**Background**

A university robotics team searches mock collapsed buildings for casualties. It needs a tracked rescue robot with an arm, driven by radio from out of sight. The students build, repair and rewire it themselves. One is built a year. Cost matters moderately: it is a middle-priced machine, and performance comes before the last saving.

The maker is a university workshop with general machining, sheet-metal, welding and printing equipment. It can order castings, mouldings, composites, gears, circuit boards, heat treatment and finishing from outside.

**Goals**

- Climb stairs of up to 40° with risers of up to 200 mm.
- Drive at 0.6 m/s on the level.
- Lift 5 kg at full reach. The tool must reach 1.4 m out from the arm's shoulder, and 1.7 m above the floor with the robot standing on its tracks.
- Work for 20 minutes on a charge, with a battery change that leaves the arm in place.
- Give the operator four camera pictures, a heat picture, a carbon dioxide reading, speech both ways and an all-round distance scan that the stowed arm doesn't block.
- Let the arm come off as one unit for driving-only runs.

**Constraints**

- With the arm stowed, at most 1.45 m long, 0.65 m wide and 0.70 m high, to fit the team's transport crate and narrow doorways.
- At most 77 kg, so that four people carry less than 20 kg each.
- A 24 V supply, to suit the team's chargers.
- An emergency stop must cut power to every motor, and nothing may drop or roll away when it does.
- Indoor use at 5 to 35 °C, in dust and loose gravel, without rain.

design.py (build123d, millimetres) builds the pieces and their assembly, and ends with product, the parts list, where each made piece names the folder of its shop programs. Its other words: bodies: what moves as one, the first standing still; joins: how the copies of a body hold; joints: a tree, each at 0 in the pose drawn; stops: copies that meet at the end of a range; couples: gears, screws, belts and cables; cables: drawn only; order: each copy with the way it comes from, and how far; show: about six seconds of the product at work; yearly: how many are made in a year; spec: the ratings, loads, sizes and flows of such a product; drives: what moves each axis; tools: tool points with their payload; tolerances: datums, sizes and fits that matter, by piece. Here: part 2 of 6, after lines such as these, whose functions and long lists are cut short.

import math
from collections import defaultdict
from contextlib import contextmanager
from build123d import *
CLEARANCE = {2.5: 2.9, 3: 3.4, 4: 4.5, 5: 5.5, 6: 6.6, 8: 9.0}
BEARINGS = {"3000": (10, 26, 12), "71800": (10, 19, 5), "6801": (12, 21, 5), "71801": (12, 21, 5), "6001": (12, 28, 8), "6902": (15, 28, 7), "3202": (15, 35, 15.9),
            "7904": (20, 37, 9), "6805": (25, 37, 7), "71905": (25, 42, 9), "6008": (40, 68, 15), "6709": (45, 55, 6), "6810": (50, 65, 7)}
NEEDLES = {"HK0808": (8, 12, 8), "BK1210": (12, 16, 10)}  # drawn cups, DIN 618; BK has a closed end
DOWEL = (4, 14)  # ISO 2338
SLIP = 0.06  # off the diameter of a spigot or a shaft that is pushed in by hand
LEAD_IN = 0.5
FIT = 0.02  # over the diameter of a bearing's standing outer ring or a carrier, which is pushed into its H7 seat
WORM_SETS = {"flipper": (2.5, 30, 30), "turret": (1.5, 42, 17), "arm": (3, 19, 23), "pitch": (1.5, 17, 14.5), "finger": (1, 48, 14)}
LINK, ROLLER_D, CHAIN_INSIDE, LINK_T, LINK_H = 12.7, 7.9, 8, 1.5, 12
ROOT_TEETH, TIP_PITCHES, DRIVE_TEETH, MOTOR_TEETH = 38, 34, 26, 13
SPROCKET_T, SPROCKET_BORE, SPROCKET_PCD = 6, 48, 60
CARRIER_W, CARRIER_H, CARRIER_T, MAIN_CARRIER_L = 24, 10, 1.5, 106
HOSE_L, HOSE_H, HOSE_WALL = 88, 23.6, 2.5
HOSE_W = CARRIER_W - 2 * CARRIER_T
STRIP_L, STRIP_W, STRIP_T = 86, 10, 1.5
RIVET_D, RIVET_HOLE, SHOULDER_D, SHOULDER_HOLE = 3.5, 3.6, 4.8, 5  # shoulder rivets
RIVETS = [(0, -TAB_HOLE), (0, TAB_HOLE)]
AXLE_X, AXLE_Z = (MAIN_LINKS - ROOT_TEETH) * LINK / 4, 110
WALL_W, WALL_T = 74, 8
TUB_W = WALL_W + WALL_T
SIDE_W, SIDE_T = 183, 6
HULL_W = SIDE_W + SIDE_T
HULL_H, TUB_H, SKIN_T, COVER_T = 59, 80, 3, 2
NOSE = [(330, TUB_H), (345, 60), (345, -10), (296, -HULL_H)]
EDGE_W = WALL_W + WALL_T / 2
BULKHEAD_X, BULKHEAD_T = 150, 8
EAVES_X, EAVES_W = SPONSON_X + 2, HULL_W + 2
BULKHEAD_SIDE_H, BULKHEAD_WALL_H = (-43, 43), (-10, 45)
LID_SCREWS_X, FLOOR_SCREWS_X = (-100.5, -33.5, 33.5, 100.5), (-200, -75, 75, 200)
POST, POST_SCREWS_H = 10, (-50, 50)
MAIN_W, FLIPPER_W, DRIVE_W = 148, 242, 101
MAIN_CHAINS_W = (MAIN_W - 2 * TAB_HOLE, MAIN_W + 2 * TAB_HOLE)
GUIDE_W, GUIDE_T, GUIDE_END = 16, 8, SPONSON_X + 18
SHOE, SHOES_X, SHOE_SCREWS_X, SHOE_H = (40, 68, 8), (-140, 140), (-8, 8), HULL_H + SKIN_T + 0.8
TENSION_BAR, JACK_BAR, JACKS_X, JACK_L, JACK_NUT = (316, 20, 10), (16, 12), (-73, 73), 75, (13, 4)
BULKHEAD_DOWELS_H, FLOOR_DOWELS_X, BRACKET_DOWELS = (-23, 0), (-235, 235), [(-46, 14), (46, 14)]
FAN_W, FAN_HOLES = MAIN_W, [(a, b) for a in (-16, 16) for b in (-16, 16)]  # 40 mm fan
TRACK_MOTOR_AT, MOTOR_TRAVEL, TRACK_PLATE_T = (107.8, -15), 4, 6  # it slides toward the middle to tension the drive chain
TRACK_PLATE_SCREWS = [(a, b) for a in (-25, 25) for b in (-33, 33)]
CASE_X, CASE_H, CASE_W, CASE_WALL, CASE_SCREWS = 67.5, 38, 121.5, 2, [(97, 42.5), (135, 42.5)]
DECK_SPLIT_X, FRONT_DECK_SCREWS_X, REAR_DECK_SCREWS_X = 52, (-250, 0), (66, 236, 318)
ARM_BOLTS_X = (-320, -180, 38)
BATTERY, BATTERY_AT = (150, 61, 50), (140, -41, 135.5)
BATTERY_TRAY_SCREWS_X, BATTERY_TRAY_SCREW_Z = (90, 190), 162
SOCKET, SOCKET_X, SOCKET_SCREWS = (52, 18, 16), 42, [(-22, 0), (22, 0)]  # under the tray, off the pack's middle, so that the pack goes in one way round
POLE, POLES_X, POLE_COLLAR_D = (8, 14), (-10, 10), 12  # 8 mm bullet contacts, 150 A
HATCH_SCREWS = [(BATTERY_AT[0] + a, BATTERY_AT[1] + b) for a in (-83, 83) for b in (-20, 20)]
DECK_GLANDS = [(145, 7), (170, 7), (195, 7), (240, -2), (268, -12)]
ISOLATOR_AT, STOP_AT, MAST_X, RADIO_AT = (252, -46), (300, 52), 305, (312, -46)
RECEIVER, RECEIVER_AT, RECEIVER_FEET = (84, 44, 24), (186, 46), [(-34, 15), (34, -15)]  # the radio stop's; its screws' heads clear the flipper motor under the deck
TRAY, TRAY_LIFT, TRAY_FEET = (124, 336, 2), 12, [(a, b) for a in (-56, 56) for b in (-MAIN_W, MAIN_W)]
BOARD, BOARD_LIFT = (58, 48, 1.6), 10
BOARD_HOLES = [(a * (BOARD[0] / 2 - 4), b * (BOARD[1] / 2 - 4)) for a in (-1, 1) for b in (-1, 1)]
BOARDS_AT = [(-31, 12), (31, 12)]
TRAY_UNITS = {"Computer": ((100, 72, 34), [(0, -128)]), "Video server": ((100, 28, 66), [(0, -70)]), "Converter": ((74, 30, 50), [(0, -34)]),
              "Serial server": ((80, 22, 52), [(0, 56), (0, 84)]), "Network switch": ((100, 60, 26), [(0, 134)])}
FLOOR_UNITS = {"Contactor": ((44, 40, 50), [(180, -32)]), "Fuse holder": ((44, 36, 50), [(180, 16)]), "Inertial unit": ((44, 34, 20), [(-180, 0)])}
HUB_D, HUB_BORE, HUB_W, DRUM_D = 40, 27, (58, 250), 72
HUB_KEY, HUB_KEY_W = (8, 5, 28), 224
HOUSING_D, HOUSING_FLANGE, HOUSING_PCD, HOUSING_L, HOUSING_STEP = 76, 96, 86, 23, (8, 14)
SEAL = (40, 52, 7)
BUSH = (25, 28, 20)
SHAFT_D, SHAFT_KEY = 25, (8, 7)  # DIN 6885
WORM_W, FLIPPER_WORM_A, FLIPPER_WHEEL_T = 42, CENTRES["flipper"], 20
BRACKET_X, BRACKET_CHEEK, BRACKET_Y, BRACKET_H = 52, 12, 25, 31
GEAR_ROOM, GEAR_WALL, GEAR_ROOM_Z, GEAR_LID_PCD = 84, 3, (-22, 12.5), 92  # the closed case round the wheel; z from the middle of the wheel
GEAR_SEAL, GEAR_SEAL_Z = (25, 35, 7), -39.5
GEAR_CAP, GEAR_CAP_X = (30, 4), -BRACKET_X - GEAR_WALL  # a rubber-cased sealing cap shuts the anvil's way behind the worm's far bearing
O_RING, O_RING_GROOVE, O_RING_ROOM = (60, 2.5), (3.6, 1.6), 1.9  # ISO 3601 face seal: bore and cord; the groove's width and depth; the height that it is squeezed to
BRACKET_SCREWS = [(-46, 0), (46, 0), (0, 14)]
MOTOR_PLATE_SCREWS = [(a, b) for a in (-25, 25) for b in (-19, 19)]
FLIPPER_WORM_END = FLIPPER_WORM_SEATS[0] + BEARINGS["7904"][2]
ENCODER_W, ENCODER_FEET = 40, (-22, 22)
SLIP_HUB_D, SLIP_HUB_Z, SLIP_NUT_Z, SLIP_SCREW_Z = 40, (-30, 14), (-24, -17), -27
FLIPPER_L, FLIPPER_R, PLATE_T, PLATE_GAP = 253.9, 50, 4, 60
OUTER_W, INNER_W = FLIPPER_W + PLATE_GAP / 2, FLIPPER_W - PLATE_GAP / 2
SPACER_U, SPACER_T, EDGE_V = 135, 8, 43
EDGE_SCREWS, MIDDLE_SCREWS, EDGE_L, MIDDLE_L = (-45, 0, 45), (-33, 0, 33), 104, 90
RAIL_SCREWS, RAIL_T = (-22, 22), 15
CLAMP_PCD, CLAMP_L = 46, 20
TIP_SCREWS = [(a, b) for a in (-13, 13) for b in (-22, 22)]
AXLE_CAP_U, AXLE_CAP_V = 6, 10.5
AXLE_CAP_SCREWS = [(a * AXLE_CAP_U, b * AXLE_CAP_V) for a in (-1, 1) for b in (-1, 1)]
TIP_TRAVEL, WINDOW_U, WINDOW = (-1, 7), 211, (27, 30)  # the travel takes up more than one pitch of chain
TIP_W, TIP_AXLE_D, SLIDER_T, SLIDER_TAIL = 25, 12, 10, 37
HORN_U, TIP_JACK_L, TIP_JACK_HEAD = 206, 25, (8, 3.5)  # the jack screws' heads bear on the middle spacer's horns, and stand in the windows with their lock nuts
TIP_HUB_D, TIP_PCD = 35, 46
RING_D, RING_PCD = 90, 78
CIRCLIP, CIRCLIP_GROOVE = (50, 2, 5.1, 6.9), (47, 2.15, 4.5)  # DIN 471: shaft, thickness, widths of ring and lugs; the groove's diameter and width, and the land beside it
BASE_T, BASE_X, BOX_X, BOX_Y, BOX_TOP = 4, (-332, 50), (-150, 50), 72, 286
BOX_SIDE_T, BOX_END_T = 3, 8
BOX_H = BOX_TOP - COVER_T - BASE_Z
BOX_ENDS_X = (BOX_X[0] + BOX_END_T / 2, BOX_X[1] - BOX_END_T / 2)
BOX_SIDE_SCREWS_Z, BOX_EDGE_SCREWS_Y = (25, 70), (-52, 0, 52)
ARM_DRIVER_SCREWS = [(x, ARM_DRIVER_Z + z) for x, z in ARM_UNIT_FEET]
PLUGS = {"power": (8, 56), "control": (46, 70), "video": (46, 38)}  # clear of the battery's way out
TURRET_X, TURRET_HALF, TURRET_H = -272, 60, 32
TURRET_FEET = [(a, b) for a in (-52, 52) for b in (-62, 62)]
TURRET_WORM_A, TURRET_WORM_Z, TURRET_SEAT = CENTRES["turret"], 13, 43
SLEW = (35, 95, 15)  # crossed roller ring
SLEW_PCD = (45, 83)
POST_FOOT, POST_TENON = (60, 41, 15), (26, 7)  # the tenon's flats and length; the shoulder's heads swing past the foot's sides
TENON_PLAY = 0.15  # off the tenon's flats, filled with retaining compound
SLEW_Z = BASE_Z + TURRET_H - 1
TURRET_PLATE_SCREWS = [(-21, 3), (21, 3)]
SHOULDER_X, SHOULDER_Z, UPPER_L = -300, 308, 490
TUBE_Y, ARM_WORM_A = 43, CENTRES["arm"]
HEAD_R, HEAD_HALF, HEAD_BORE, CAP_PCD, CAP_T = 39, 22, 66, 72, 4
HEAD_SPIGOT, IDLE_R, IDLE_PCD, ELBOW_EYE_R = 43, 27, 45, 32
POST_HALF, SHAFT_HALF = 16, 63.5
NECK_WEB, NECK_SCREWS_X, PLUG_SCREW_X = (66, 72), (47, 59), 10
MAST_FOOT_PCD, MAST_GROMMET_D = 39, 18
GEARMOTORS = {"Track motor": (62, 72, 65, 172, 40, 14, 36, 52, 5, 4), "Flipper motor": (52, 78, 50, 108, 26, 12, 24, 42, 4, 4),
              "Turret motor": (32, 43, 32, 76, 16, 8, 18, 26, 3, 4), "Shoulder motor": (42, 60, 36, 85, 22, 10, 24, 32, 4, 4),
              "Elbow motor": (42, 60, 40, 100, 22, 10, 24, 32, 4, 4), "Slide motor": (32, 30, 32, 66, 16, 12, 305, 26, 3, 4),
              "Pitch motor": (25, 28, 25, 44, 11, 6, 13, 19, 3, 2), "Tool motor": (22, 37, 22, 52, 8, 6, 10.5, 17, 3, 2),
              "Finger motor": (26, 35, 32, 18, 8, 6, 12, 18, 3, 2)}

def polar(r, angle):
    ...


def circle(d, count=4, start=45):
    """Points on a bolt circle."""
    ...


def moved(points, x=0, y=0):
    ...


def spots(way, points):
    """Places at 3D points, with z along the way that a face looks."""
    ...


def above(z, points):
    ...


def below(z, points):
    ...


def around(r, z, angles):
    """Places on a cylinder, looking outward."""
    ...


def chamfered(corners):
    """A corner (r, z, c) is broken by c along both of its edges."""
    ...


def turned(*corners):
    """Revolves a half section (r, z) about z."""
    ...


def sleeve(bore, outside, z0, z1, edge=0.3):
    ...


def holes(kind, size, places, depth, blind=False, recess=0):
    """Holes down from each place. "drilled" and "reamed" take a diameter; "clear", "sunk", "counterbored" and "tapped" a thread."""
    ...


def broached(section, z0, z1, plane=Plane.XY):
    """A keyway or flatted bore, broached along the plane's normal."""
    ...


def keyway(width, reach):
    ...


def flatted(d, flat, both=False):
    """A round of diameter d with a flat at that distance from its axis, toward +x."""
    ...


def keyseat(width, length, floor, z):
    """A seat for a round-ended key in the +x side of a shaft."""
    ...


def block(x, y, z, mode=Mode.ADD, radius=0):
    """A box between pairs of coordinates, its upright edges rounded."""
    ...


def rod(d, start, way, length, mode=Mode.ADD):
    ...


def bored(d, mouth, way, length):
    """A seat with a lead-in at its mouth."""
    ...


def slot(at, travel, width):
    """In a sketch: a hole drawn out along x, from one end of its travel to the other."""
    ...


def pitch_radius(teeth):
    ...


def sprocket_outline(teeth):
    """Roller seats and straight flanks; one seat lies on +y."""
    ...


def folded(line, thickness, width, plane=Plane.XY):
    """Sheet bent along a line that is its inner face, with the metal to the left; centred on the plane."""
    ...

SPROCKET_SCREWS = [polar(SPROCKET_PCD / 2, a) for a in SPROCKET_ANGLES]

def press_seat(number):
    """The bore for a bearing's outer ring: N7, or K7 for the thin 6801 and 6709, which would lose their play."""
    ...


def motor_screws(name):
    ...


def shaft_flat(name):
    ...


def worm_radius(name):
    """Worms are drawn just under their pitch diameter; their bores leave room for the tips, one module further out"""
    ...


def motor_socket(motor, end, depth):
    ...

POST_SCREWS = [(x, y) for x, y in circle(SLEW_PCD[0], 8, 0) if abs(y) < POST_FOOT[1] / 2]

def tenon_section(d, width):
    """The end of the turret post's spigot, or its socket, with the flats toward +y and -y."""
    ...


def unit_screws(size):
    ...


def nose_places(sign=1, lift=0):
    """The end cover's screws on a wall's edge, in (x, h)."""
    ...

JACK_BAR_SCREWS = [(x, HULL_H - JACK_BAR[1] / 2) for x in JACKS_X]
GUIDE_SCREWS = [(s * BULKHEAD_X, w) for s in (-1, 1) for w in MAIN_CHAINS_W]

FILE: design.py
def both_sides(points):
    """(x, w) on the left side, and the same turned half round."""
    return [(s * x, -s * w) for s in (1, -1) for x, w in points]


RIM_SCREWS = [(x, SIDE_W + SIDE_T / 2) for x in LID_SCREWS_X]
ENCODER_SCREWS = [(AXLE_X + x, ENCODER_W) for x in ENCODER_FEET]


def unit_holes(units):
    return [p for size, places in units.values() for at in places for p in moved(unit_screws(size), *at)]


def make_floor():
    with BuildPart() as floor:
        with BuildSketch() as outline:
            Rectangle(2 * NOSE[-1][0] - 1, 2 * TUB_W + 2)
            Rectangle(2 * EAVES_X, 2 * EAVES_W)
            fillet(outline.vertices(), 2)
        extrude(amount=SKIN_T)
        holes("clear", 4, below(0, both_sides([(x, EDGE_W) for x in FLOOR_SCREWS_X] + ENCODER_SCREWS + GUIDE_SCREWS)), SKIN_T)
        holes("clear", 3, below(0, both_sides(RIM_SCREWS) + TRAY_FEET + unit_holes(FLOOR_UNITS)), SKIN_T)
        holes("reamed", DOWEL[0], below(0, both_sides([(x, EDGE_W) for x in FLOOR_DOWELS_X])), SKIN_T)
    return floor.part


def make_sponson_lid():
    """In (x, -w)."""
    with BuildPart() as lid:
        block((-EAVES_X, EAVES_X), (-EAVES_W, -TUB_W - 0.2), (0, SKIN_T), radius=2)
        holes("sunk", 4, above(SKIN_T, [(x, -w) for x, w in GUIDE_SCREWS]), SKIN_T)
        holes("clear", 3, above(SKIN_T, [(x, -w) for x, w in RIM_SCREWS]), SKIN_T)
        holes("clear", 8, above(SKIN_T, [(x, -MAIN_W) for x in JACKS_X]), SKIN_T)
    return lid.part


def sponson_end(chain_slots):
    """In (w, h), with a vent, and slots (h, height) for the drive chain."""
    with BuildPart() as bulkhead:
        with BuildSketch(Plane.XY.offset(-BULKHEAD_T / 2)):
            with Locations(((TUB_W + SIDE_W) / 2, 0)):
                Rectangle(SIDE_W - TUB_W, 2 * HULL_H)
            for h, height in chain_slots:
                with Locations((DRIVE_W - 7, h)):
                    RectangleRounded(38, height, 3, mode=Mode.SUBTRACT)
            with Locations((FAN_W, 0)):
                Circle(17, mode=Mode.SUBTRACT)
        extrude(amount=BULKHEAD_T)
        holes("tapped", 3, above(BULKHEAD_T / 2, moved(FAN_HOLES, FAN_W)), BULKHEAD_T)
        holes("tapped", 4, spots((-1, 0, 0), [(TUB_W, h, 0) for h in BULKHEAD_WALL_H]), 10, blind=True)
        holes("tapped", 4, spots((1, 0, 0), [(SIDE_W, h, 0) for h in BULKHEAD_SIDE_H]), 11.5, blind=True)
        for sign in (-1, 1):
            holes("tapped", 4, spots((0, sign, 0), [(w, sign * HULL_H, 0) for w in MAIN_CHAINS_W]), 10.5, blind=True)
        holes("reamed", DOWEL[0], spots((-1, 0, 0), [(TUB_W, BULKHEAD_DOWELS_H[0], 0)]) + spots((1, 0, 0), [(SIDE_W, BULKHEAD_DOWELS_H[1], 0)]), DOWEL[1] - SIDE_T + 1, blind=True)
    return bulkhead.part


def make_bulkhead():
    """The lower slot runs out at the floor, well under the chain."""
    return sponson_end([(-49, 32), (21, 26)])


def make_idler_bulkhead():
    return sponson_end([])


def make_chain_case():
    """In (x, h, w): with the wall, the floor and the bulkhead it shuts the drive chain off from the sponson."""
    end = BULKHEAD_X - BULKHEAD_T / 2
    with BuildPart() as case:
        block((CASE_X, end), (-HULL_H, CASE_H), (TUB_W, CASE_W))
        block((CASE_X + CASE_WALL, end), (-HULL_H, CASE_H - CASE_WALL), (TUB_W, CASE_W - CASE_WALL), Mode.SUBTRACT)
        block((CASE_SCREWS[0][0] - 6, CASE_SCREWS[1][0] + 6), (CASE_H, CASE_SCREWS[0][1] + 4), (TUB_W, TUB_W + 3))
        holes("clear", 3, above(TUB_W + 3, CASE_SCREWS), 3)
    return case.part


def make_sponson_post():
    """Props the lid and the floor under the middle of the track."""
    with BuildPart() as post:
        block((-POST / 2, POST / 2), (-HULL_H, HULL_H), (-POST, 0))
        holes("tapped", 4, above(0, [(0, h) for h in POST_SCREWS_H]), POST)
    return post.part


def make_chain_guide():
    with BuildPart() as guide:
        with BuildSketch(Plane.XZ):
            Polygon((-GUIDE_END, 0), (GUIDE_END, 0), (GUIDE_END - GUIDE_T, GUIDE_T), (GUIDE_T - GUIDE_END, GUIDE_T), align=None)
        extrude(amount=GUIDE_W / 2, both=True)
        holes("sunk", 4, above(GUIDE_T, [(-BULKHEAD_X, 0), (BULKHEAD_X, 0)]), GUIDE_T)
    return guide.part


def make_tension_shoe():
    """A skid under both chains of the upper run."""
    length, width, thickness = SHOE
    with BuildPart() as shoe:
        with BuildSketch(Plane.XZ):
            Polygon((-length / 2, 0), (length / 2, 0), (length / 2 - thickness, thickness), (thickness - length / 2, thickness), align=None)
        extrude(amount=width / 2, both=True)
        holes("sunk", 4, below(0, [(x, 0) for x in SHOE_SCREWS_X]), thickness)
    return shoe.part


TENSION_SCREWS = [(at + x, 0) for at in SHOES_X for x in SHOE_SCREWS_X]


def make_tension_bar():
    """Lies between the chains on the jack studs' nuts, and carries a shoe under each end."""
    length, width, thickness = TENSION_BAR
    with BuildPart() as bar:
        block((-length / 2, length / 2), (-width / 2, width / 2), (0, thickness))
        holes("tapped", 4, below(0, TENSION_SCREWS), thickness)
        holes("drilled", 8.3, above(thickness, [(x, 0) for x in JACKS_X]), thickness)
    return bar.part


def make_jack_bar():
    """Spans the sponson under its lid, and holds a jack stud's thread."""
    (width, height), middle = JACK_BAR, JACK_BAR_SCREWS[0][1]
    with BuildPart() as bar:
        block((-width / 2, width / 2), (HULL_H - height, HULL_H), (TUB_W, SIDE_W))
        holes("tapped", 8, spots((0, 1, 0), [(0, HULL_H, MAIN_W)]), height)
        holes("tapped", 4, below(TUB_W, [(0, middle)]) + above(SIDE_W, [(0, middle)]), 11.5, blind=True)
    return bar.part


def make_end_cover():
    with BuildPart() as cover:
        folded([(NOSE[0][0] + 0.6, NOSE[0][1] - 0.8), *NOSE[1:]], COVER_T, 2 * TUB_W + 2)
        for at, way in nose_places(lift=COVER_T):
            holes("clear", 4, spots(way, [(*at, -EDGE_W), (*at, EDGE_W)]), COVER_T)
    return cover.part


def along_edges(xs):
    return [(x, s * EDGE_W) for x in xs for s in (-1, 1)]


def make_front_deck():
    with BuildPart() as deck:
        block((-NOSE[0][0], DECK_SPLIT_X - 0.2), (-TUB_W - 2, TUB_W + 2), (0, SKIN_T), radius=2)
        holes("sunk", 4, above(SKIN_T, along_edges(FRONT_DECK_SCREWS_X)), SKIN_T)
        holes("clear", 5, above(SKIN_T, along_edges(ARM_BOLTS_X)), SKIN_T)
    return deck.part


STOP_SCREWS = moved([(-15, -15), (15, 15)], *STOP_AT)
RADIO_SCREWS = moved(unit_screws((34, 26)), *RADIO_AT)
RECEIVER_SCREWS = moved(RECEIVER_FEET, *RECEIVER_AT)
MAST_SCREWS = moved(circle(MAST_FOOT_PCD), MAST_X)


def make_rear_deck():
    with BuildPart() as deck:
        block((DECK_SPLIT_X + 0.2, NOSE[0][0]), (-TUB_W - 2, TUB_W + 2), (0, SKIN_T), radius=2)
        block(*[(c - s / 2 - 2, c + s / 2 + 2) for c, s in zip(BATTERY_AT[:2], BATTERY)], (0, SKIN_T), Mode.SUBTRACT, 4)
        for at, d in ((ISOLATOR_AT, 22.3), ((MAST_X, 0), MAST_GROMMET_D), *((at, 16.2) for at in DECK_GLANDS)):
            rod(d, (*at, 0), (0, 0, 1), SKIN_T, Mode.SUBTRACT)
        holes("sunk", 4, above(SKIN_T, along_edges(REAR_DECK_SCREWS_X)), SKIN_T)
        holes("tapped", 3, above(SKIN_T, HATCH_SCREWS), SKIN_T)
        holes("clear", 3, above(SKIN_T, STOP_SCREWS + RADIO_SCREWS + RECEIVER_SCREWS), SKIN_T)
        holes("clear", 4, above(SKIN_T, MAST_SCREWS), SKIN_T)
    return deck.part


def make_battery_hatch():
    with BuildPart() as hatch:
        block((BATTERY_AT[0] - 87.5, BATTERY_AT[0] + 87.5), (BATTERY_AT[1] - 34, BATTERY_AT[1] + 35), (0, COVER_T), radius=3)
        holes("clear", 3, above(COVER_T, HATCH_SCREWS), COVER_T)
    return hatch.part


BATTERY_PAD_T, BATTERY_LINER, BATTERY_END_LINER_L, BATTERY_RIM = 10, (120, 20, 0.5), 28, 24
BATTERY_ROOM = (BATTERY[0] / 2 + 1, BATTERY[1] / 2 + 1, -BATTERY[1] / 2 - BATTERY_LINER[2])  # the ends, the inner side and the wall's side


def make_battery_tray():
    """A channel that hangs on the left wall, with a tongue bent up at each end."""
    x, y, back = BATTERY_ROOM
    with BuildPart() as tray:
        folded([(y, BATTERY_RIM), (y, 0), (back, 0), (back, BATTERY_TRAY_SCREW_Z - BATTERY_AT[2] + 10)], COVER_T, BATTERY[0] - 24, Plane.YZ)
        folded([(x, BATTERY_RIM), (x, 0), (-x, 0), (-x, BATTERY_RIM)], COVER_T, BATTERY_END_LINER_L + 2, Plane.XZ)
        holes("sunk", 3, spots((0, 1, 0), [(u - BATTERY_AT[0], back, BATTERY_TRAY_SCREW_Z - BATTERY_AT[2]) for u in BATTERY_TRAY_SCREWS_X]), COVER_T)
        holes("sunk", 3, above(0, moved(SOCKET_SCREWS, SOCKET_X)), COVER_T)
        holes("drilled", POLE_COLLAR_D + 1, above(0, [(SOCKET_X + u, 0) for u in POLES_X]), COVER_T)
    return tray.part


def make_battery_pad():
    """Foam under the hatch, squeezed onto the pack."""
    with BuildPart() as pad:
        block((-60, 60), (-22, 22), (0, BATTERY_PAD_T), radius=4)
    return pad.part


BOARD_SCREWS = [p for at in BOARDS_AT for p in moved(BOARD_HOLES, *at)]


def make_board_tray():
    with BuildPart() as tray:
        block((-TRAY[0] / 2, TRAY[0] / 2), (-TRAY[1] / 2, TRAY[1] / 2), (0, TRAY[2]), radius=3)
        holes("clear", 3, above(TRAY[2], TRAY_FEET + unit_holes(TRAY_UNITS) + BOARD_SCREWS), TRAY[2])
    return tray.part


def make_controller_board():
    with BuildPart() as board:
        block((-BOARD[0] / 2, BOARD[0] / 2), (-BOARD[1] / 2, BOARD[1] / 2), (0, BOARD[2]))
        holes("drilled", 3.2, above(BOARD[2], BOARD_HOLES), BOARD[2])
    return board.part


STOP_BOX_H, STOP_WIRE_H = 42, 14


def make_stop_box():
    with BuildPart() as box:
        block((-21, 21), (-21, 21), (0, STOP_BOX_H), radius=5)
        rod(30, (0, 0, 0), (0, 0, 1), STOP_BOX_H - 3, Mode.SUBTRACT)
        rod(22.3, (0, 0, 0), (0, 0, 1), STOP_BOX_H, Mode.SUBTRACT)  # 22 mm panel hole, IEC 60947-5-1
        rod(5, (0, 0, STOP_WIRE_H), (-1, 0, 0), 21, Mode.SUBTRACT)
        holes("drilled", 2.3, below(0, moved(STOP_SCREWS, -STOP_AT[0], -STOP_AT[1])), 9, blind=True)
    return box.part


# ================================================================ tracks and axles

def carrier(y0, y1):
    with BuildPart() as channel:
        block((-CARRIER_W / 2, CARRIER_W / 2), (y0, y1), (0, CARRIER_H))
        block((-HOSE_W / 2, HOSE_W / 2), (y0, y1), (CARRIER_T, CARRIER_H), Mode.SUBTRACT)
        holes("drilled", RIVET_HOLE, below(0, RIVETS), CARRIER_T)
    return channel.part


def make_flipper_carrier():
    return carrier(-HOSE_L / 2, HOSE_L / 2)


def make_main_carrier():
    """It runs on past the hose, toward the tub."""
    return carrier(HOSE_L / 2 - MAIN_CARRIER_L, HOSE_L / 2)


def hose_section():
    """Ribbed hose as the clamp strip flattens it: its outline and its bore."""
    r, bore = HOSE_W / 2, HOSE_W / 2 - HOSE_WALL
    crown = [polar(r - 0.7 * (k % 2), 180 * k / 14) for k in range(15)]
    outside = [(-7, 0), (7, 0), (r, 4), *moved(crown, 0, HOSE_H - r + 0.26), (-r, 4)]
    inside = [(-5.2, HOSE_WALL), (5.2, HOSE_WALL), (bore, 6.5), *moved([polar(bore, 30 * k) for k in range(7)], 0, HOSE_H - r), (-bore, 6.5)]
    return [(x, min(z, HOSE_H)) for x, z in outside], inside


def make_hose_cleat():
    outside, inside = hose_section()
    with BuildPart() as hose:
        with BuildSketch(Plane.XZ):
            Polygon(*outside, align=None)
            Polygon(*inside, align=None, mode=Mode.SUBTRACT)
        extrude(amount=HOSE_L / 2, both=True)
        holes("drilled", SHOULDER_HOLE, below(0, RIVETS), HOSE_WALL)
    return hose.part


def make_clamp_strip():
    with BuildPart() as strip:
        block((-STRIP_W / 2, STRIP_W / 2), (-STRIP_L / 2, STRIP_L / 2), (0, STRIP_T))
        holes("drilled", SHOULDER_HOLE, below(0, RIVETS), STRIP_T)
    return strip.part


def make_track_sprocket():
    with BuildPart() as sprocket:
        with BuildSketch():
            add(sprocket_outline(ROOT_TEETH))
            Circle(SPROCKET_BORE / 2, mode=Mode.SUBTRACT)
            for k in range(4):
                SlotArc(Edge.make_circle(49, start_angle=90 * k - 24, end_angle=90 * k + 24), 20, mode=Mode.SUBTRACT)
        extrude(amount=SPROCKET_T)
        holes("sunk", 5, above(SPROCKET_T, SPROCKET_SCREWS), SPROCKET_T)
    return sprocket.part


def make_drive_sprocket():
    with BuildPart() as sprocket:
        with BuildSketch():
            add(sprocket_outline(DRIVE_TEETH))
            Circle(SPROCKET_BORE / 2, mode=Mode.SUBTRACT)
        extrude(amount=SPROCKET_T)
        holes("sunk", 5, above(SPROCKET_T, SPROCKET_SCREWS), SPROCKET_T)
    return sprocket.part


def make_motor_sprocket():
    """Bought, with a flatted bore and a set screw in its hub."""
    with BuildPart() as sprocket:
        with BuildSketch(Plane.XY.offset(-SPROCKET_T / 2)):
            add(sprocket_outline(MOTOR_TEETH))
        extrude(amount=SPROCKET_T)
        rod(30, (0, 0, 0), (0, 0, 1), 13)
        broached(flatted(GEARMOTORS["Track motor"][5] + 0.02, shaft_flat("Track motor") + 0.01), -SPROCKET_T, 14)
        rod(5, (0, 0, 8), (1, 0, 0), 15, Mode.SUBTRACT)
    return sprocket.part


DRUM_W = (MAIN_CHAINS_W[0] + SPROCKET_T / 2, MAIN_CHAINS_W[1] - SPROCKET_T / 2)
DRIVE_SPACER_L = MAIN_CHAINS_W[0] - DRIVE_W - SPROCKET_T
HOUSINGS_W = (WALL_W + HOUSING_STEP[0], HULL_W - HOUSING_STEP[0])


def make_drive_spacer():
    with BuildPart() as spacer:
        sleeve(SPROCKET_BORE + 0.4, DRUM_D, 0, DRIVE_SPACER_L)
        holes("clear", 5, above(DRIVE_SPACER_L, SPROCKET_SCREWS), DRIVE_SPACER_L)
    return spacer.part


def make_track_hub():
    """Along w: bearing journals, sprocket seats, two flanges that the sprockets bolt to, and a keyseat for the flipper."""
    r, seat, (w0, w1), bush, flange = HUB_D / 2, (SPROCKET_BORE - SLIP) / 2, HUB_W, BUSH[1] / 2, 10
    with BuildPart() as hub:
        turned((bush, w0, LEAD_IN), (r, w0, 1), (r, HOUSINGS_W[0]), (seat, HOUSINGS_W[0], LEAD_IN), (seat, DRUM_W[0]), (DRUM_D / 2, DRUM_W[0], LEAD_IN),
               (DRUM_D / 2, DRUM_W[0] + flange), (r, DRUM_W[0] + flange), (r, DRUM_W[1] - flange), (DRUM_D / 2, DRUM_W[1] - flange),
               (DRUM_D / 2, DRUM_W[1], LEAD_IN), (seat, DRUM_W[1]), (seat, HOUSINGS_W[1], LEAD_IN), (r, HOUSINGS_W[1]), (r, w1, 1), (bush, w1, LEAD_IN),
               (bush, w1 - BUSH[2]), (HUB_BORE / 2, w1 - BUSH[2]), (HUB_BORE / 2, w0 + BUSH[2]), (bush, w0 + BUSH[2]))
        keyseat(HUB_KEY[0], HUB_KEY[2], r - 3, HUB_KEY_W)
        holes("tapped", 5, below(DRUM_W[0], SPROCKET_SCREWS) + above(DRUM_W[1], SPROCKET_SCREWS), flange)
    return hub.part


def make_bearing_carrier():
    """Seats a 6008 bearing from z = 0, and a lip seal behind it."""
    r, (a, b), seat, width = (HOUSING_D - SLIP) / 2, HOUSING_STEP, press_seat("6008") / 2, BEARINGS["6008"][2]
    with BuildPart() as housing:
        turned((seat, 0, LEAD_IN), (r, 0, LEAD_IN), (r, a), (HOUSING_FLANGE / 2, a), (HOUSING_FLANGE / 2, b, LEAD_IN), (r, b), (r, HOUSING_L, 2),
               (SEAL[1] / 2, HOUSING_L), (SEAL[1] / 2, width + 1), (seat - 3, width + 1), (seat - 3, width), (seat, width))
        holes("clear", 4, above(b, circle(HOUSING_PCD)), b - a)
    return housing.part


WHEEL_KEY_L, WHEEL_KEY_W, END_KEY_L = 36, WORM_W - 6, 20
END_KEY_W = OUTER_W - CLAMP_L / 2


def make_flipper_shaft():
    """The outer plates are screwed against its ends, which leaves each flipper hub 0.2 clear of its bush's flange."""
    r, end = SHAFT_D / 2 - 0.02, OUTER_W
    with BuildPart() as shaft:
        turned((0, -end), (r, -end, 1), (r, end, 1), (0, end))
        for z, length in ((-END_KEY_W - 2, END_KEY_L + 12), (WHEEL_KEY_W, WHEEL_KEY_L), (END_KEY_W + 2, END_KEY_L + 12)):  # the end seats run out
            keyseat(SHAFT_KEY[0], length, SHAFT_D / 2 - 4, z)
        holes("tapped", 8, below(-end, [(0, 0)]) + above(end, [(0, 0)]), 18, blind=True)
    return shaft.part


WHEEL_AT, CARRIER_END_Z = (0, -FLIPPER_WORM_A), HOUSINGS_W[0] - HOUSING_L - WORM_W
GEAR_BACK_Z = CARRIER_END_Z - O_RING_ROOM + O_RING_GROOVE[1]
GEAR_LID_SCREWS = circle(GEAR_LID_PCD)


def make_worm_bracket():
    """The flipper's gear case, packed with grease, about the worm's axis x; its feet stand on the wall at z = WALL_W - WORM_W.
    An O-ring seals its back on the bearing carrier; the lid and the motor's plate shut it, on flange sealant, and a cap shuts its far end."""
    back, inner, (front, floor), far, top = WALL_W - WORM_W, BRACKET_X - BRACKET_CHEEK, GEAR_ROOM_Z, GEAR_CAP_X, BRACKET_Y - 2
    with BuildPart() as bracket:
        with BuildSketch(Plane.XY.offset(front)) as outline:
            Polygon((far, -BRACKET_Y), (BRACKET_X, -BRACKET_Y), (BRACKET_X, top), (far, top), align=None)
            with Locations(WHEEL_AT):
                Circle(GEAR_ROOM / 2 + GEAR_WALL)
                with Locations(*GEAR_LID_SCREWS[2:]):
                    Circle(4.5)
            fillet(outline.vertices().filter_by(lambda v: abs(math.dist((v.X, v.Y), WHEEL_AT) - GEAR_ROOM / 2 - GEAR_WALL) < 0.01 and abs(v.Y - WHEEL_AT[1]) > 1), 8.5)
        extrude(amount=GEAR_BACK_Z - front)
        with BuildSketch(Plane.XY.offset(GEAR_BACK_Z)):
            Polygon((far, -BRACKET_Y), (BRACKET_X, -BRACKET_Y), (BRACKET_X, top), (far, top), align=None)
            with Locations(WHEEL_AT):
                Circle(HOUSING_D / 2 + 1.5, mode=Mode.SUBTRACT)
        extrude(amount=-front - GEAR_BACK_Z)
        for x in ((far, -inner), (inner, BRACKET_X)):
            block(x, (-BRACKET_Y, top), (-front, back))
        rod(14, (*BRACKET_SCREWS[2], -front), (0, 0, 1), back + front)
        with BuildSketch(Plane.XY.offset(front)):
            Polygon(*chamfered([(inner, -BRACKET_Y, 3), (BRACKET_X, -BRACKET_Y), (BRACKET_X, top), (inner, top)]), align=None)
        extrude(amount=-BRACKET_H - front)
        with BuildSketch(Plane.XY.offset(GEAR_BACK_Z)), Locations(WHEEL_AT):
            Circle((sum(O_RING) + O_RING_GROOVE[0]) / 2)
            Circle((sum(O_RING) - O_RING_GROOVE[0]) / 2, mode=Mode.SUBTRACT)
        extrude(amount=-O_RING_GROOVE[1], mode=Mode.SUBTRACT)
        bored(BEARINGS["7904"][1] + FIT, (BRACKET_X, 0, 0), (-1, 0, 0), BRACKET_X + FLIPPER_WORM_END)
        bored(GEAR_CAP[0], (far, 0, 0), (1, 0, 0), -far - FLIPPER_WORM_END)
        bored(GEAR_ROOM, (*WHEEL_AT, front), (0, 0, 1), floor - front)
        rod(HUB_D + 8, (*WHEEL_AT, floor), (0, 0, 1), CARRIER_END_Z - floor, Mode.SUBTRACT)
        holes("tapped", 3, below(front, moved(GEAR_LID_SCREWS, *WHEEL_AT)), 6, blind=True)
        holes("tapped", 5, above(back, BRACKET_SCREWS), 9.5, blind=True)
        holes("reamed", DOWEL[0], above(back, BRACKET_DOWELS), DOWEL[1] - WALL_T + 1, blind=True)
        holes("tapped", 4, spots((1, 0, 0), [(BRACKET_X, y, z) for z, y in MOTOR_PLATE_SCREWS]), 8.2, blind=True)
    return bracket.part


def make_gear_lid():
    """Shuts the gear case over the limiter's nut, with a lip seal on the flipper shaft."""
    face, spigot, rim, seat, nut = GEAR_ROOM_Z[0], (GEAR_ROOM - SLIP) / 2, GEAR_LID_PCD / 2 + 3.5, GEAR_SEAL[1] / 2, SLIP_NUT_Z[0] - 1
    shoulder, bore = GEAR_SEAL_Z + GEAR_SEAL[2], SHAFT_D / 2 + 1.5
    with BuildPart() as lid:
        turned((seat, GEAR_SEAL_Z, LEAD_IN), (21, GEAR_SEAL_Z, LEAD_IN), (21, face - GEAR_WALL - 11), (32, face - GEAR_WALL), (rim, face - GEAR_WALL, 0.3), (rim, face), (spigot, face), (spigot, face + 2, LEAD_IN),
               (spigot - 3, face + 2), (spigot - 3, face), (28, face), (28, nut), (22, SLIP_HUB_Z[0] - 1), (bore, SLIP_HUB_Z[0] - 1), (bore, shoulder), (seat, shoulder))
        holes("clear", 3, below(face - GEAR_WALL, GEAR_LID_SCREWS), GEAR_WALL)
    return lid.part


def motor_plate(name, thickness, x, y, screws, thread, kind="clear"):
    """The motor lies against z = 0."""
    with BuildPart() as plate:
        block(x, y, (0, thickness), radius=3)
        rod(GEARMOTORS[name][4] + 0.2, (0, 0, 0), (0, 0, 1), thickness, Mode.SUBTRACT)
        holes("sunk", GEARMOTORS[name][8], above(thickness, motor_screws(name)), thickness)
        holes(kind, thread, below(0, screws), thickness)
    return plate.part


FLIPPER_PLATE_T = 5


def make_flipper_motor_plate():
    return motor_plate("Flipper motor", FLIPPER_PLATE_T, (-BRACKET_H, BRACKET_H), (-BRACKET_Y, BRACKET_Y), MOTOR_PLATE_SCREWS, 4)


def make_track_motor_plate():
    """Slides on the wall's outer face, and is clamped from inside the tub."""
    return motor_plate("Track motor", TRACK_PLATE_T, (-33, 33), (-39, 39), TRACK_PLATE_SCREWS, 5, "tapped")

# ================================================================ flippers

SPACER_SCREWS = [(SPACER_U + u, v) for v in (-EDGE_V, EDGE_V) for u in EDGE_SCREWS] + [(SPACER_U + u, 0) for u in MIDDLE_SCREWS]


def flipper_plate(root_hole):
    """The outline that both plates share; slots let the tip axle move."""
    with BuildSketch() as outline:
        with Locations((FLIPPER_L / 2 - 1.5, 0)):
            SlotCenterToCenter(FLIPPER_L, 2 * FLIPPER_R)
        Circle(root_hole / 2, mode=Mode.SUBTRACT)
        with Locations((WINDOW_U, 0)):
            RectangleRounded(*WINDOW, 4, mode=Mode.SUBTRACT)
        add(slot((FLIPPER_L, 0), TIP_TRAVEL, CLEARANCE[6]), mode=Mode.SUBTRACT)
        add([slot(at, TIP_TRAVEL, CLEARANCE[5]) for at in moved(TIP_SCREWS, FLIPPER_L)], mode=Mode.SUBTRACT)
        add([slot((FLIPPER_L, v), (TIP_TRAVEL[0] - AXLE_CAP_U, TIP_TRAVEL[1] + AXLE_CAP_U), 4) for v in (-AXLE_CAP_V, AXLE_CAP_V)], mode=Mode.SUBTRACT)
    return outline.sketch


def make_outer_plate():
    with BuildPart() as plate:
        extrude(flipper_plate(CLEARANCE[8]), PLATE_T)
        holes("sunk", 4, above(PLATE_T, SPACER_SCREWS), PLATE_T)
        holes("sunk", 5, above(PLATE_T, circle(CLAMP_PCD, start=0)), PLATE_T)
    return plate.part


def make_inner_plate():
    with BuildPart() as plate:
        extrude(flipper_plate(BEARINGS["6810"][1] - 3), PLATE_T)
        holes("sunk", 4, above(PLATE_T, SPACER_SCREWS + circle(RING_PCD)), PLATE_T)
    return plate.part


def spacer(length, screws, windows, horns=0):
    """A bar between the plates, in (u, w), with windows (u, length), and horns that run on along both plates to that u."""
    with BuildSketch(Plane.XY.offset(-SPACER_T / 2)) as outline:
        Rectangle(length, PLATE_GAP)
        if horns:
            with GridLocations(0, PLATE_GAP - SLIDER_T, 1, 2):
                Rectangle(horns, SLIDER_T, align=(Align.MIN, Align.CENTER))
            fillet(outline.vertices().filter_by(lambda v: abs(v.X - length / 2) < 0.01 and abs(v.Y) < PLATE_GAP / 2 - 1), 4)
        for u, window_l in windows:
            with Locations((u, 0)):
                RectangleRounded(window_l, 30, 5, mode=Mode.SUBTRACT)
    extrude(outline.sketch, SPACER_T)
    for sign in (-1, 1):
        holes("tapped", 4, spots((0, sign, 0), [(u, sign * PLATE_GAP / 2, 0) for u in screws]), 9.5, blind=True)


def make_edge_spacer():
    with BuildPart() as bar:
        spacer(EDGE_L, EDGE_SCREWS, [(-36, 18), (0, 34), (36, 18)])
        holes("tapped", 4, above(SPACER_T / 2, [(u, 0) for u in RAIL_SCREWS]), SPACER_T)
    return bar.part


def make_middle_spacer():
    with BuildPart() as bar:
        spacer(MIDDLE_L, MIDDLE_SCREWS, [(0, 72)], HORN_U - SPACER_U)
    return bar.part


def rail_height(u):
    """The underside of the chain over an edge spacer, less its running clearance."""
    root, tip = pitch_radius(ROOT_TEETH), pitch_radius(TIP_PITCHES)
    return root - (root - tip) * (SPACER_U + u) / FLIPPER_L - LINK_H / 2 - 0.4 - EDGE_V - SPACER_T / 2


def make_flipper_guide():
    with BuildPart() as guide:
        with BuildSketch():
            end = EDGE_L / 2 - 6
            Polygon(*chamfered([(-end, 0), (end, 0), (end, rail_height(end), 4), (-end, rail_height(-end), 4)]), align=None)
        extrude(amount=RAIL_T / 2, both=True)
        holes("counterbored", 4, spots((0, 1, 0), [(u, 21, 0) for u in RAIL_SCREWS]), 21, recess=10)
    return guide.part


def make_flipper_hub():
    """Keys the outer plate to the shaft; the plate lies on z = 0."""
    with BuildPart() as hub:
        turned((SHAFT_D / 2, -CLAMP_L, LEAD_IN), (21, -CLAMP_L, LEAD_IN), (21, -9), (29, -9, LEAD_IN), (29, 0, LEAD_IN), (SHAFT_D / 2, 0, LEAD_IN))
        broached(keyway(SHAFT_KEY[0], SHAFT_D / 2 + 3.3), -CLAMP_L, 0)
        holes("tapped", 5, above(0, circle(CLAMP_PCD, start=0)), 9)
    return hub.part


ROOT_FACE_W = FLIPPER_W - SPROCKET_T / 2


def make_root_flange():
    """Along w: slides onto the hub's key, and carries the root sprocket. The inner plate's bearing holds it both ways, between a shoulder and a circlip."""
    bore, seat, shoulder, end = HUB_D / 2 + SLIP / 2, BEARINGS["6810"][0] / 2, INNER_W + BEARINGS["6810"][2], ROOT_FACE_W + SPROCKET_T
    groove_d, width, land = CIRCLIP_GROOVE
    start = INNER_W - width - land
    with BuildPart() as flange:
        turned((bore, start, LEAD_IN), (seat, start, LEAD_IN), (seat, INNER_W - width), (groove_d / 2, INNER_W - width), (groove_d / 2, INNER_W), (seat, INNER_W),
               (seat, shoulder), (seat + 2, shoulder), (seat + 2, ROOT_FACE_W - 9), (DRUM_D / 2, ROOT_FACE_W - 9, LEAD_IN),
               (DRUM_D / 2, ROOT_FACE_W, LEAD_IN), ((SPROCKET_BORE - SLIP) / 2, ROOT_FACE_W), ((SPROCKET_BORE - SLIP) / 2, end, 0.3), (bore, end, 0.3))
        broached(keyway(HUB_KEY[0], HUB_D / 2 + 2.2), start, end)
        holes("tapped", 5, above(ROOT_FACE_W, SPROCKET_SCREWS + [(y, x) for x, y in SPROCKET_SCREWS]), 9)  # the second set is half a tooth on
    return flange.part


def make_circlip():
    """Bought; drawn as it lies in its groove."""
    (_, thickness, width, lug), r = CIRCLIP, CIRCLIP_GROOVE[0] / 2
    eyes = [polar(r + lug / 2, angle) for angle in (168, 192)]
    with BuildPart() as clip:
        with BuildSketch():
            with Locations((1, 0)):
                Circle(r + width - 1)
            with Locations(*eyes):
                Circle(lug / 2 - 0.2)
                Circle(1.25, mode=Mode.SUBTRACT)
            Circle(r, mode=Mode.SUBTRACT)
            Rectangle(2 * r, 6, align=(Align.MAX, Align.CENTER), mode=Mode.SUBTRACT)
        extrude(amount=thickness)
    return clip.part


def make_root_ring():
    """Holds the 6810 bearing against the inner plate."""
    seat, width = press_seat("6810") / 2, BEARINGS["6810"][2]
    with BuildPart() as ring:
        turned((seat, 0, LEAD_IN), (RING_D / 2, 0, LEAD_IN), (RING_D / 2, width + 2, LEAD_IN), (seat - 2.5, width + 2), (seat - 2.5, width), (seat, width))
        holes("tapped", 4, below(0, circle(RING_PCD)), width + 2)
    return ring.part


TIP_BEARING_W = TIP_W / 2 - BEARINGS["6001"][2]


def make_tip_wheel():
    with BuildPart() as wheel:
        with BuildSketch():
            add(sprocket_outline(TIP_PITCHES))
            Circle(TIP_HUB_D / 2, mode=Mode.SUBTRACT)
            for k in range(4):
                SlotArc(Edge.make_circle(53, start_angle=90 * k - 52, end_angle=90 * k - 14), 11, mode=Mode.SUBTRACT)
                SlotArc(Edge.make_circle(35.5, start_angle=90 * k - 8, end_angle=90 * k + 28), 13, mode=Mode.SUBTRACT)
        extrude(amount=SPROCKET_T)
        holes("sunk", 4, above(SPROCKET_T, circle(TIP_PCD)), SPROCKET_T)
    return wheel.part


def make_tip_hub():
    """Holds the tip wheel's two bearings."""
    half, seat, r, face = TIP_W / 2, press_seat("6001") / 2, (TIP_HUB_D - SLIP) / 2, -SPROCKET_T / 2
    with BuildPart() as hub:
        turned((seat, -half, LEAD_IN), (r, -half, LEAD_IN), (r, face - 6), (27.5, face - 6, 0.3), (27.5, face, 0.3), (r, face), (r, half, LEAD_IN), (seat, half, LEAD_IN),
               (seat, TIP_BEARING_W), (seat - 2, TIP_BEARING_W), (seat - 2, -TIP_BEARING_W), (seat, -TIP_BEARING_W))
        holes("tapped", 4, above(face, circle(TIP_PCD)), 6)
    return hub.part


def make_tip_axle():
    r, end = TIP_AXLE_D / 2, PLATE_GAP / 2 - 0.1
    with BuildPart() as axle:
        turned((0, -end), (r, -end, LEAD_IN), (r, -TIP_BEARING_W), (r + 2, -TIP_BEARING_W), (r + 2, TIP_BEARING_W), (r, TIP_BEARING_W), (r, end, LEAD_IN), (0, end))
        holes("tapped", 6, below(-end, [(0, 0)]) + above(end, [(0, 0)]), 12, blind=True)
    return axle.part


TIP_SPACER_L = PLATE_GAP / 2 - SLIDER_T - TIP_W / 2


def make_tip_spacer():
    with BuildPart() as ring:
        sleeve(TIP_AXLE_D + 0.2, 16, 0, TIP_SPACER_L)
    return ring.part


def make_tip_slider():
    """Carries one end of the tip axle; a jack screw in its tail, turned by an 8 mm spanner through the plate's window, pushes it outward."""
    with BuildPart() as slider:
        with BuildSketch() as outline:
            Polygon((-SLIDER_TAIL, -8), (-21, -8), (-21, -30), (21, -30), (21, 30), (-21, 30), (-21, 8), (-SLIDER_TAIL, 8), align=None)
            fillet(outline.vertices(), 3)
        extrude(amount=SLIDER_T)
        holes("reamed", TIP_AXLE_D + SLIP, above(SLIDER_T, [(0, 0)]), SLIDER_T)
        holes("tapped", 5, above(SLIDER_T, TIP_SCREWS), SLIDER_T)
        holes("tapped", 3, above(SLIDER_T, AXLE_CAP_SCREWS), SLIDER_T)
        holes("tapped", 5, spots((-1, 0, 0), [(-SLIDER_TAIL, 0, SLIDER_T / 2)]), 20, blind=True)
    return slider.part


AXLE_CAP_T = 3


def make_axle_cap():
    with BuildPart() as cap:
        turned((CLEARANCE[6] / 2, 0), (18, 0), (18, AXLE_CAP_T, 1), (CLEARANCE[6] / 2, AXLE_CAP_T))
        holes("sunk", 3, above(AXLE_CAP_T, AXLE_CAP_SCREWS), AXLE_CAP_T)
    return cap.part


def make_shaft_cap():
    with BuildPart() as cap:
        turned((CLEARANCE[8] / 2, 0), (16, 0), (16, AXLE_CAP_T, 1), (CLEARANCE[8] / 2, AXLE_CAP_T))
    return cap.part


# ================================================================ arm base and turret

BOX_FEET_Y = (-62, -24, 62)
BOX_FEET = [(x, y) for x in BOX_ENDS_X for y in BOX_FEET_Y]
BOX_MIDDLE_X, BOX_INSIDE_Y = sum(BOX_X) / 2, BOX_Y - BOX_SIDE_T
BOX_LID_SCREWS = [(x, y) for x in BOX_ENDS_X for y in BOX_EDGE_SCREWS_Y]
BOX_SIDE_SCREWS = [(x - BOX_MIDDLE_X, z) for x in BOX_ENDS_X for z in BOX_SIDE_SCREWS_Z]
HOOD_X = (TURRET_X + TURRET_HALF + 0.3, BOX_X[0] - 0.3)
HOOD_POSTS = [(-172, -56), (-172, -20)]
CABLE_WAY, CABLE_WAY_Z, RISER_X, RISER_D = 22, 15, 1, 20


def make_arm_base():
    with BuildPart() as base:
        block(BASE_X, (-TUB_W - 2, TUB_W + 2), (0, BASE_T), radius=3)
        block((TURRET_X + TURRET_HALF - 2, -85), (TURRET_WORM_A - 11, TURRET_WORM_A + 11), (0, BASE_T), Mode.SUBTRACT, 2)
        block((-77, -22), (-55, 55), (0, BASE_T), Mode.SUBTRACT, 10)
        block((TURRET_X - 14, -185), (-CABLE_WAY / 2, CABLE_WAY / 2), (0, BASE_T), Mode.SUBTRACT, 4)
        rod(SLEW_PCD[0] + 11, (TURRET_X, 0, 0), (0, 0, 1), BASE_T, Mode.SUBTRACT)  # a key reaches the post's screws once the arm is off
        holes("clear", 5, above(BASE_T, along_edges(ARM_BOLTS_X)), BASE_T)
        holes("sunk", 5, below(0, moved(TURRET_FEET, TURRET_X)), BASE_T)
        holes("sunk", 4, below(0, BOX_FEET), BASE_T)
        holes("sunk", 3, below(0, HOOD_POSTS), BASE_T)
    return base.part


def make_box_side():
    with BuildPart() as side:
        block((BOX_X[0] - BOX_MIDDLE_X, BOX_X[1] - BOX_MIDDLE_X), (0, BOX_H), (0, BOX_SIDE_T))
        holes("clear", 3, above(BOX_SIDE_T, BOX_SIDE_SCREWS + ARM_DRIVER_SCREWS), BOX_SIDE_T)
    return side.part


def box_end(openings, notch=0):
    """In (y, z), with round openings (y, z, diameter) and a notch of that width under the middle one."""
    with BuildPart() as end:
        with BuildSketch(Plane.XY.offset(-BOX_END_T / 2)):
            Rectangle(2 * BOX_INSIDE_Y, BOX_H, align=(Align.CENTER, Align.MIN))
            for y, z, d in openings:
                with Locations((y, z)):
                    Circle(d / 2, mode=Mode.SUBTRACT)
            if notch:
                Rectangle(notch, 2 * CABLE_WAY_Z, mode=Mode.SUBTRACT)
        extrude(amount=BOX_END_T)
        holes("tapped", 3, spots((0, 1, 0), [(y, BOX_H, 0) for y in BOX_EDGE_SCREWS_Y]), 7, blind=True)
        holes("tapped", 4, spots((0, -1, 0), [(y, 0, 0) for y in BOX_FEET_Y]), 9.5, blind=True)
        for sign in (-1, 1):
            holes("tapped", 3, spots((sign, 0, 0), [(sign * BOX_INSIDE_Y, z, 0) for z in BOX_SIDE_SCREWS_Z]), 6, blind=True)
    return end.part


def make_box_front():
    """The turret's motor and the arm's cables pass through it."""
    return box_end([(TURRET_WORM_A, TURRET_WORM_Z, 34), (0, CABLE_WAY_Z, CABLE_WAY)], CABLE_WAY)


def make_box_back():
    return box_end([(y, z, 22.2) for y, z in PLUGS.values()])


def make_box_lid():
    with BuildPart() as lid:
        block(BOX_X, (-BOX_Y, BOX_Y), (0, COVER_T), radius=2)
        holes("clear", 3, above(COVER_T, BOX_LID_SCREWS), COVER_T)
    return lid.part


HOOD_H = 30


def make_motor_hood():
    """Bent in (y, z) over the turret's motor."""
    with BuildPart() as hood:
        folded([(COVER_T - BOX_Y, 0), (COVER_T - BOX_Y, HOOD_H), (BOX_Y - COVER_T, HOOD_H), (BOX_Y - COVER_T, 0)], COVER_T, HOOD_X[1] - HOOD_X[0])
        holes("clear", 3, spots((0, 1, 0), [(y, HOOD_H + COVER_T, x - sum(HOOD_X) / 2) for x, y in HOOD_POSTS]), COVER_T)
    return hood.part


def make_turret_housing():
    """About the turret's axis, open below: rooms for the wheel and the worm, and a seat for the slewing ring."""
    room, worm = TURRET_H - 8, (TURRET_HALF, TURRET_WORM_A, TURRET_WORM_Z)
    with BuildPart() as housing:
        block((-TURRET_HALF, TURRET_HALF), (-BOX_Y, BOX_Y), (0, TURRET_H), radius=3)
        with BuildSketch():
            Circle(47)
            with Locations((0, TURRET_WORM_A)):
                RectangleRounded(72, 28, 7)
            with Locations((0, -26)):
                RectangleRounded(90, 78, 10)
            with Locations((TURRET_HALF, 0)):
                Rectangle(40, CABLE_WAY)
        extrude(amount=room, mode=Mode.SUBTRACT)
        rod(70, (0, 0, 0), (0, 0, 1), TURRET_H, Mode.SUBTRACT)
        bored(SLEW[1] + SLIP, (0, 0, TURRET_H), (0, 0, -1), 1)
        bored(BEARINGS["71801"][1] + FIT, worm, (-1, 0, 0), TURRET_HALF + TURRET_SEAT)
        rod(17, worm, (-1, 0, 0), TURRET_HALF + TURRET_SEAT + 2, Mode.SUBTRACT)
        holes("sunk", 4, below(room, circle(SLEW_PCD[1], 8, 22.5)), 7)
        holes("tapped", 5, below(0, TURRET_FEET), 13.5, blind=True)
        holes("tapped", 4, spots((1, 0, 0), [(TURRET_HALF, TURRET_WORM_A + y, TURRET_WORM_Z + z) for y, z in TURRET_PLATE_SCREWS]), 9.5, blind=True)
    return housing.part


TURRET_PLATE_T = 5


def make_turret_motor_plate():
    return motor_plate("Turret motor", TURRET_PLATE_T, (-27, 27), (-TURRET_WORM_Z + 0.2, 16), TURRET_PLATE_SCREWS, 4)


POST_AT = (SHOULDER_X - TURRET_X, SHOULDER_Z - SLEW_Z - SLEW[2])


def joint_bore(at, half):
    """The keyed bore of a shoulder or elbow shaft, along y; the keyway points along +z."""
    rod(SHAFT_D, (at[0], -half, at[1]), (0, 1, 0), 2 * half, Mode.SUBTRACT)
    broached(keyway(SHAFT_KEY[0], SHAFT_D / 2 + 3.3), -half, half, Plane((at[0], 0, at[1]), x_dir=(0, 0, 1), z_dir=(0, 1, 0)))


def tangent(start, centre, r, side):
    """Where a line from start touches a circle."""
    way = math.degrees(math.atan2(start[1] - centre[1], start[0] - centre[0]) + side * math.acos(r / math.dist(start, centre)))
    return moved([polar(r, way)], *centre)[0]


POST_RELIEF = 1


def make_turret_post():
    """Stands on the slewing ring's inner race at z = 0 and leans forward to the shoulder; the arm's cables rise through it. Its spigot passes the ring and ends in a tenon in the worm wheel.
    Six M4 screws, 10 deep, press the foot on with 28 MPa; the arm's 180 Nm take 11 of these off its heel."""
    half, foot_y, foot_t, eye, end = POST_FOOT[0] / 2, POST_FOOT[1] / 2, POST_FOOT[2], 24, -SLEW[2] - POST_TENON[1]
    with BuildPart() as post:
        with BuildSketch(Plane.XZ) as side_view:
            with Locations(POST_AT):
                Circle(eye)
            Polygon((-half, POST_RELIEF), (half, POST_RELIEF), (half, foot_t), tangent((half, foot_t), POST_AT, eye, 1), tangent((-half, foot_t), POST_AT, eye, -1), (-half, foot_t), align=None)
            fillet(side_view.vertices().sort_by_distance((-half, foot_t, 0))[0], 9)
        extrude(amount=foot_y, both=True)
        for y in ((POST_HALF, foot_y), (-foot_y, -POST_HALF)):
            block((-60, 60), y, (foot_t, 100), Mode.SUBTRACT)
        extrude(flatted(2 * half, foot_y, True).rotate(Axis.Z, 90), POST_RELIEF)
        rod(SLEW[0] - SLIP, (0, 0, 0), (0, 0, -1), SLEW[2] - 0.5)
        extrude(tenon_section(SLEW[0] - SLIP, POST_TENON[0] - TENON_PLAY), end)
        joint_bore(POST_AT, POST_HALF)
        holes("drilled", RISER_D, below(end, [(RISER_X, 0)]), 106)
        holes("tapped", 4, below(0, POST_SCREWS), 11.2, blind=True)
    return post.part


# ================================================================ upper arm

WORM_SEAT, WORM_HALF, LOCKNUT = 26, 17, (25, 5)  # from the joint's axis to the worm's locating bearing, and to each end of its thread
WORM_CLAMP = WORM_SEAT + BEARINGS["3202"][2]
WORM_AXIS = Pos(0, ARM_WORM_A, 0) * Plane((0, 0, 0), x_dir=(0, 1, 0), z_dir=(1, 0, 0)).location
CROSS_SCREWS = (45, 135, 225, 315)
CUP_SEAT = NEEDLES["BK1210"][1] - 0.03  # R6, as a drawn cup wants in aluminium


def make_arm_worm():
    """Bought. A nut clamps it to its double-row bearing; its far end floats in a needle bearing, and is thinner than its root, so it screws in past the wheel."""
    r, journal, tip, end = worm_radius("arm"), BEARINGS["3202"][0] / 2, NEEDLES["BK1210"][0] / 2, NECK_WEB[0] - 0.5
    with BuildPart() as worm:
        turned((0, 2 - HEAD_R), (tip, 2 - HEAD_R, LEAD_IN), (tip, -26), (journal, -24), (journal, -WORM_HALF), (r, -WORM_HALF), (r, WORM_HALF), (journal + 2, WORM_HALF),
               (journal + 2, WORM_SEAT), (journal, WORM_SEAT), (journal, WORM_CLAMP + 7), (journal - 0.6, WORM_CLAMP + 7), (journal - 0.6, end, 0.3), (0, end))
        motor_socket("Elbow motor", end, 18)
    return worm.part


def head_body(outline):
    """The outline, rounded over the worm's axis, with the tapped spigot that the neck slides onto."""
    extrude(outline, HEAD_HALF, both=True)
    with BuildSketch(Plane.YZ) as end_view:
        with Locations((ARM_WORM_A, 0)):
            Circle(HEAD_HALF)
            Rectangle(ARM_WORM_A + HEAD_R + 1, 2 * HEAD_HALF, align=(Align.MAX, Align.CENTER))
    extrude(end_view.sketch, HEAD_R + 1, both=True, mode=Mode.INTERSECT)
    rod(HEAD_SPIGOT - SLIP, (HEAD_R, ARM_WORM_A, 0), (1, 0, 0), SPIGOT_END[0] - HEAD_R)
    holes("tapped", 4, [WORM_AXIS * place for x in NECK_SCREWS_X for place in around((HEAD_SPIGOT - SLIP) / 2, x, CROSS_SCREWS)], 4.5)


SPIGOT_END, HEAD_TOP = (NECK_WEB[0] - 0.2, ARM_WORM_A, 0), ARM_WORM_A + HEAD_HALF + 1


def make_worm_head():
    """The joint's axis is z; the worm lies along x. Its far corner is cut off to swing past the slewing ring."""
    module, _, worm_d = WORM_SETS["arm"]
    with BuildPart() as head:
        with BuildSketch() as outline:
            Circle(HEAD_R)
            Polygon((-HEAD_R, 0), (HEAD_R, 0), (HEAD_R, HEAD_TOP), (-11, HEAD_TOP), (-HEAD_R, ARM_WORM_A + 10.5), align=None)
        head_body(outline.sketch)
        for side in (-1, 1):
            bored(HEAD_BORE, (0, 0, side * HEAD_HALF), (0, 0, -side), 2 * HEAD_HALF)
        bored(BEARINGS["3202"][1] + FIT, SPIGOT_END, (-1, 0, 0), SPIGOT_END[0] - WORM_SEAT)
        rod(worm_d + 2 * module + 1, SPIGOT_END, (-1, 0, 0), SPIGOT_END[0] + WORM_HALF + 2, Mode.SUBTRACT)
        bored(CUP_SEAT, (-HEAD_R, ARM_WORM_A, 0), (1, 0, 0), HEAD_R - WORM_HALF)
        holes("tapped", 3, above(HEAD_HALF, circle(CAP_PCD)) + below(-HEAD_HALF, circle(CAP_PCD)), 5.8, blind=True)
    return head.part


IDLE_SEAT = BEARINGS["6805"][2] + 1


def make_idle_head():
    """The elbow's undriven side: one bearing from the -z face, and a way for the trunk cable along x."""
    belly = ARM_WORM_A - HEAD_HALF
    with BuildPart() as head:
        with BuildSketch() as outline:
            Circle(IDLE_R)
            Polygon((-IDLE_R, 0), (IDLE_R, 0), (IDLE_R, belly - 8), (HEAD_R, belly - 2), (HEAD_R, HEAD_TOP), (-IDLE_R, HEAD_TOP), align=None)
            fillet(outline.vertices().sort_by_distance((IDLE_R, belly - 8, 0))[0], 10)
        head_body(outline.sketch)
        bored(BEARINGS["6805"][1] + FIT, (0, 0, -HEAD_HALF), (0, 0, 1), IDLE_SEAT)
        rod(BEARINGS["6805"][1] - 4, (0, 0, -HEAD_HALF), (0, 0, 1), 2 * HEAD_HALF, Mode.SUBTRACT)
        rod(BEARINGS["3202"][1], SPIGOT_END, (-1, 0, 0), SPIGOT_END[0] + IDLE_R - 6, Mode.SUBTRACT)
        rod(22, (-IDLE_R, ARM_WORM_A, 0), (1, 0, 0), 8, Mode.SUBTRACT)
        holes("tapped", 3, below(-HEAD_HALF, circle(IDLE_PCD, start=60)), 5.8, blind=True)
    return head.part


def make_idle_cap():
    """Its flange lies on z = 0, and its spigot keeps the bearing in; the end washer stands in its bore."""
    spigot = (BEARINGS["6805"][1] - SLIP) / 2
    with BuildPart() as cap:
        turned((16, -0.9, 0.3), (spigot, -0.9, 0.3), (spigot, 0), (IDLE_R, 0), (IDLE_R, CAP_T, 0.3), (18, CAP_T, 0.3), (18, 0.6), (16, 0.6))
        holes("sunk", 3, above(CAP_T, circle(IDLE_PCD, start=30)), CAP_T)
    return cap.part


COVER_SCREWS = circle(CAP_PCD, start=0)
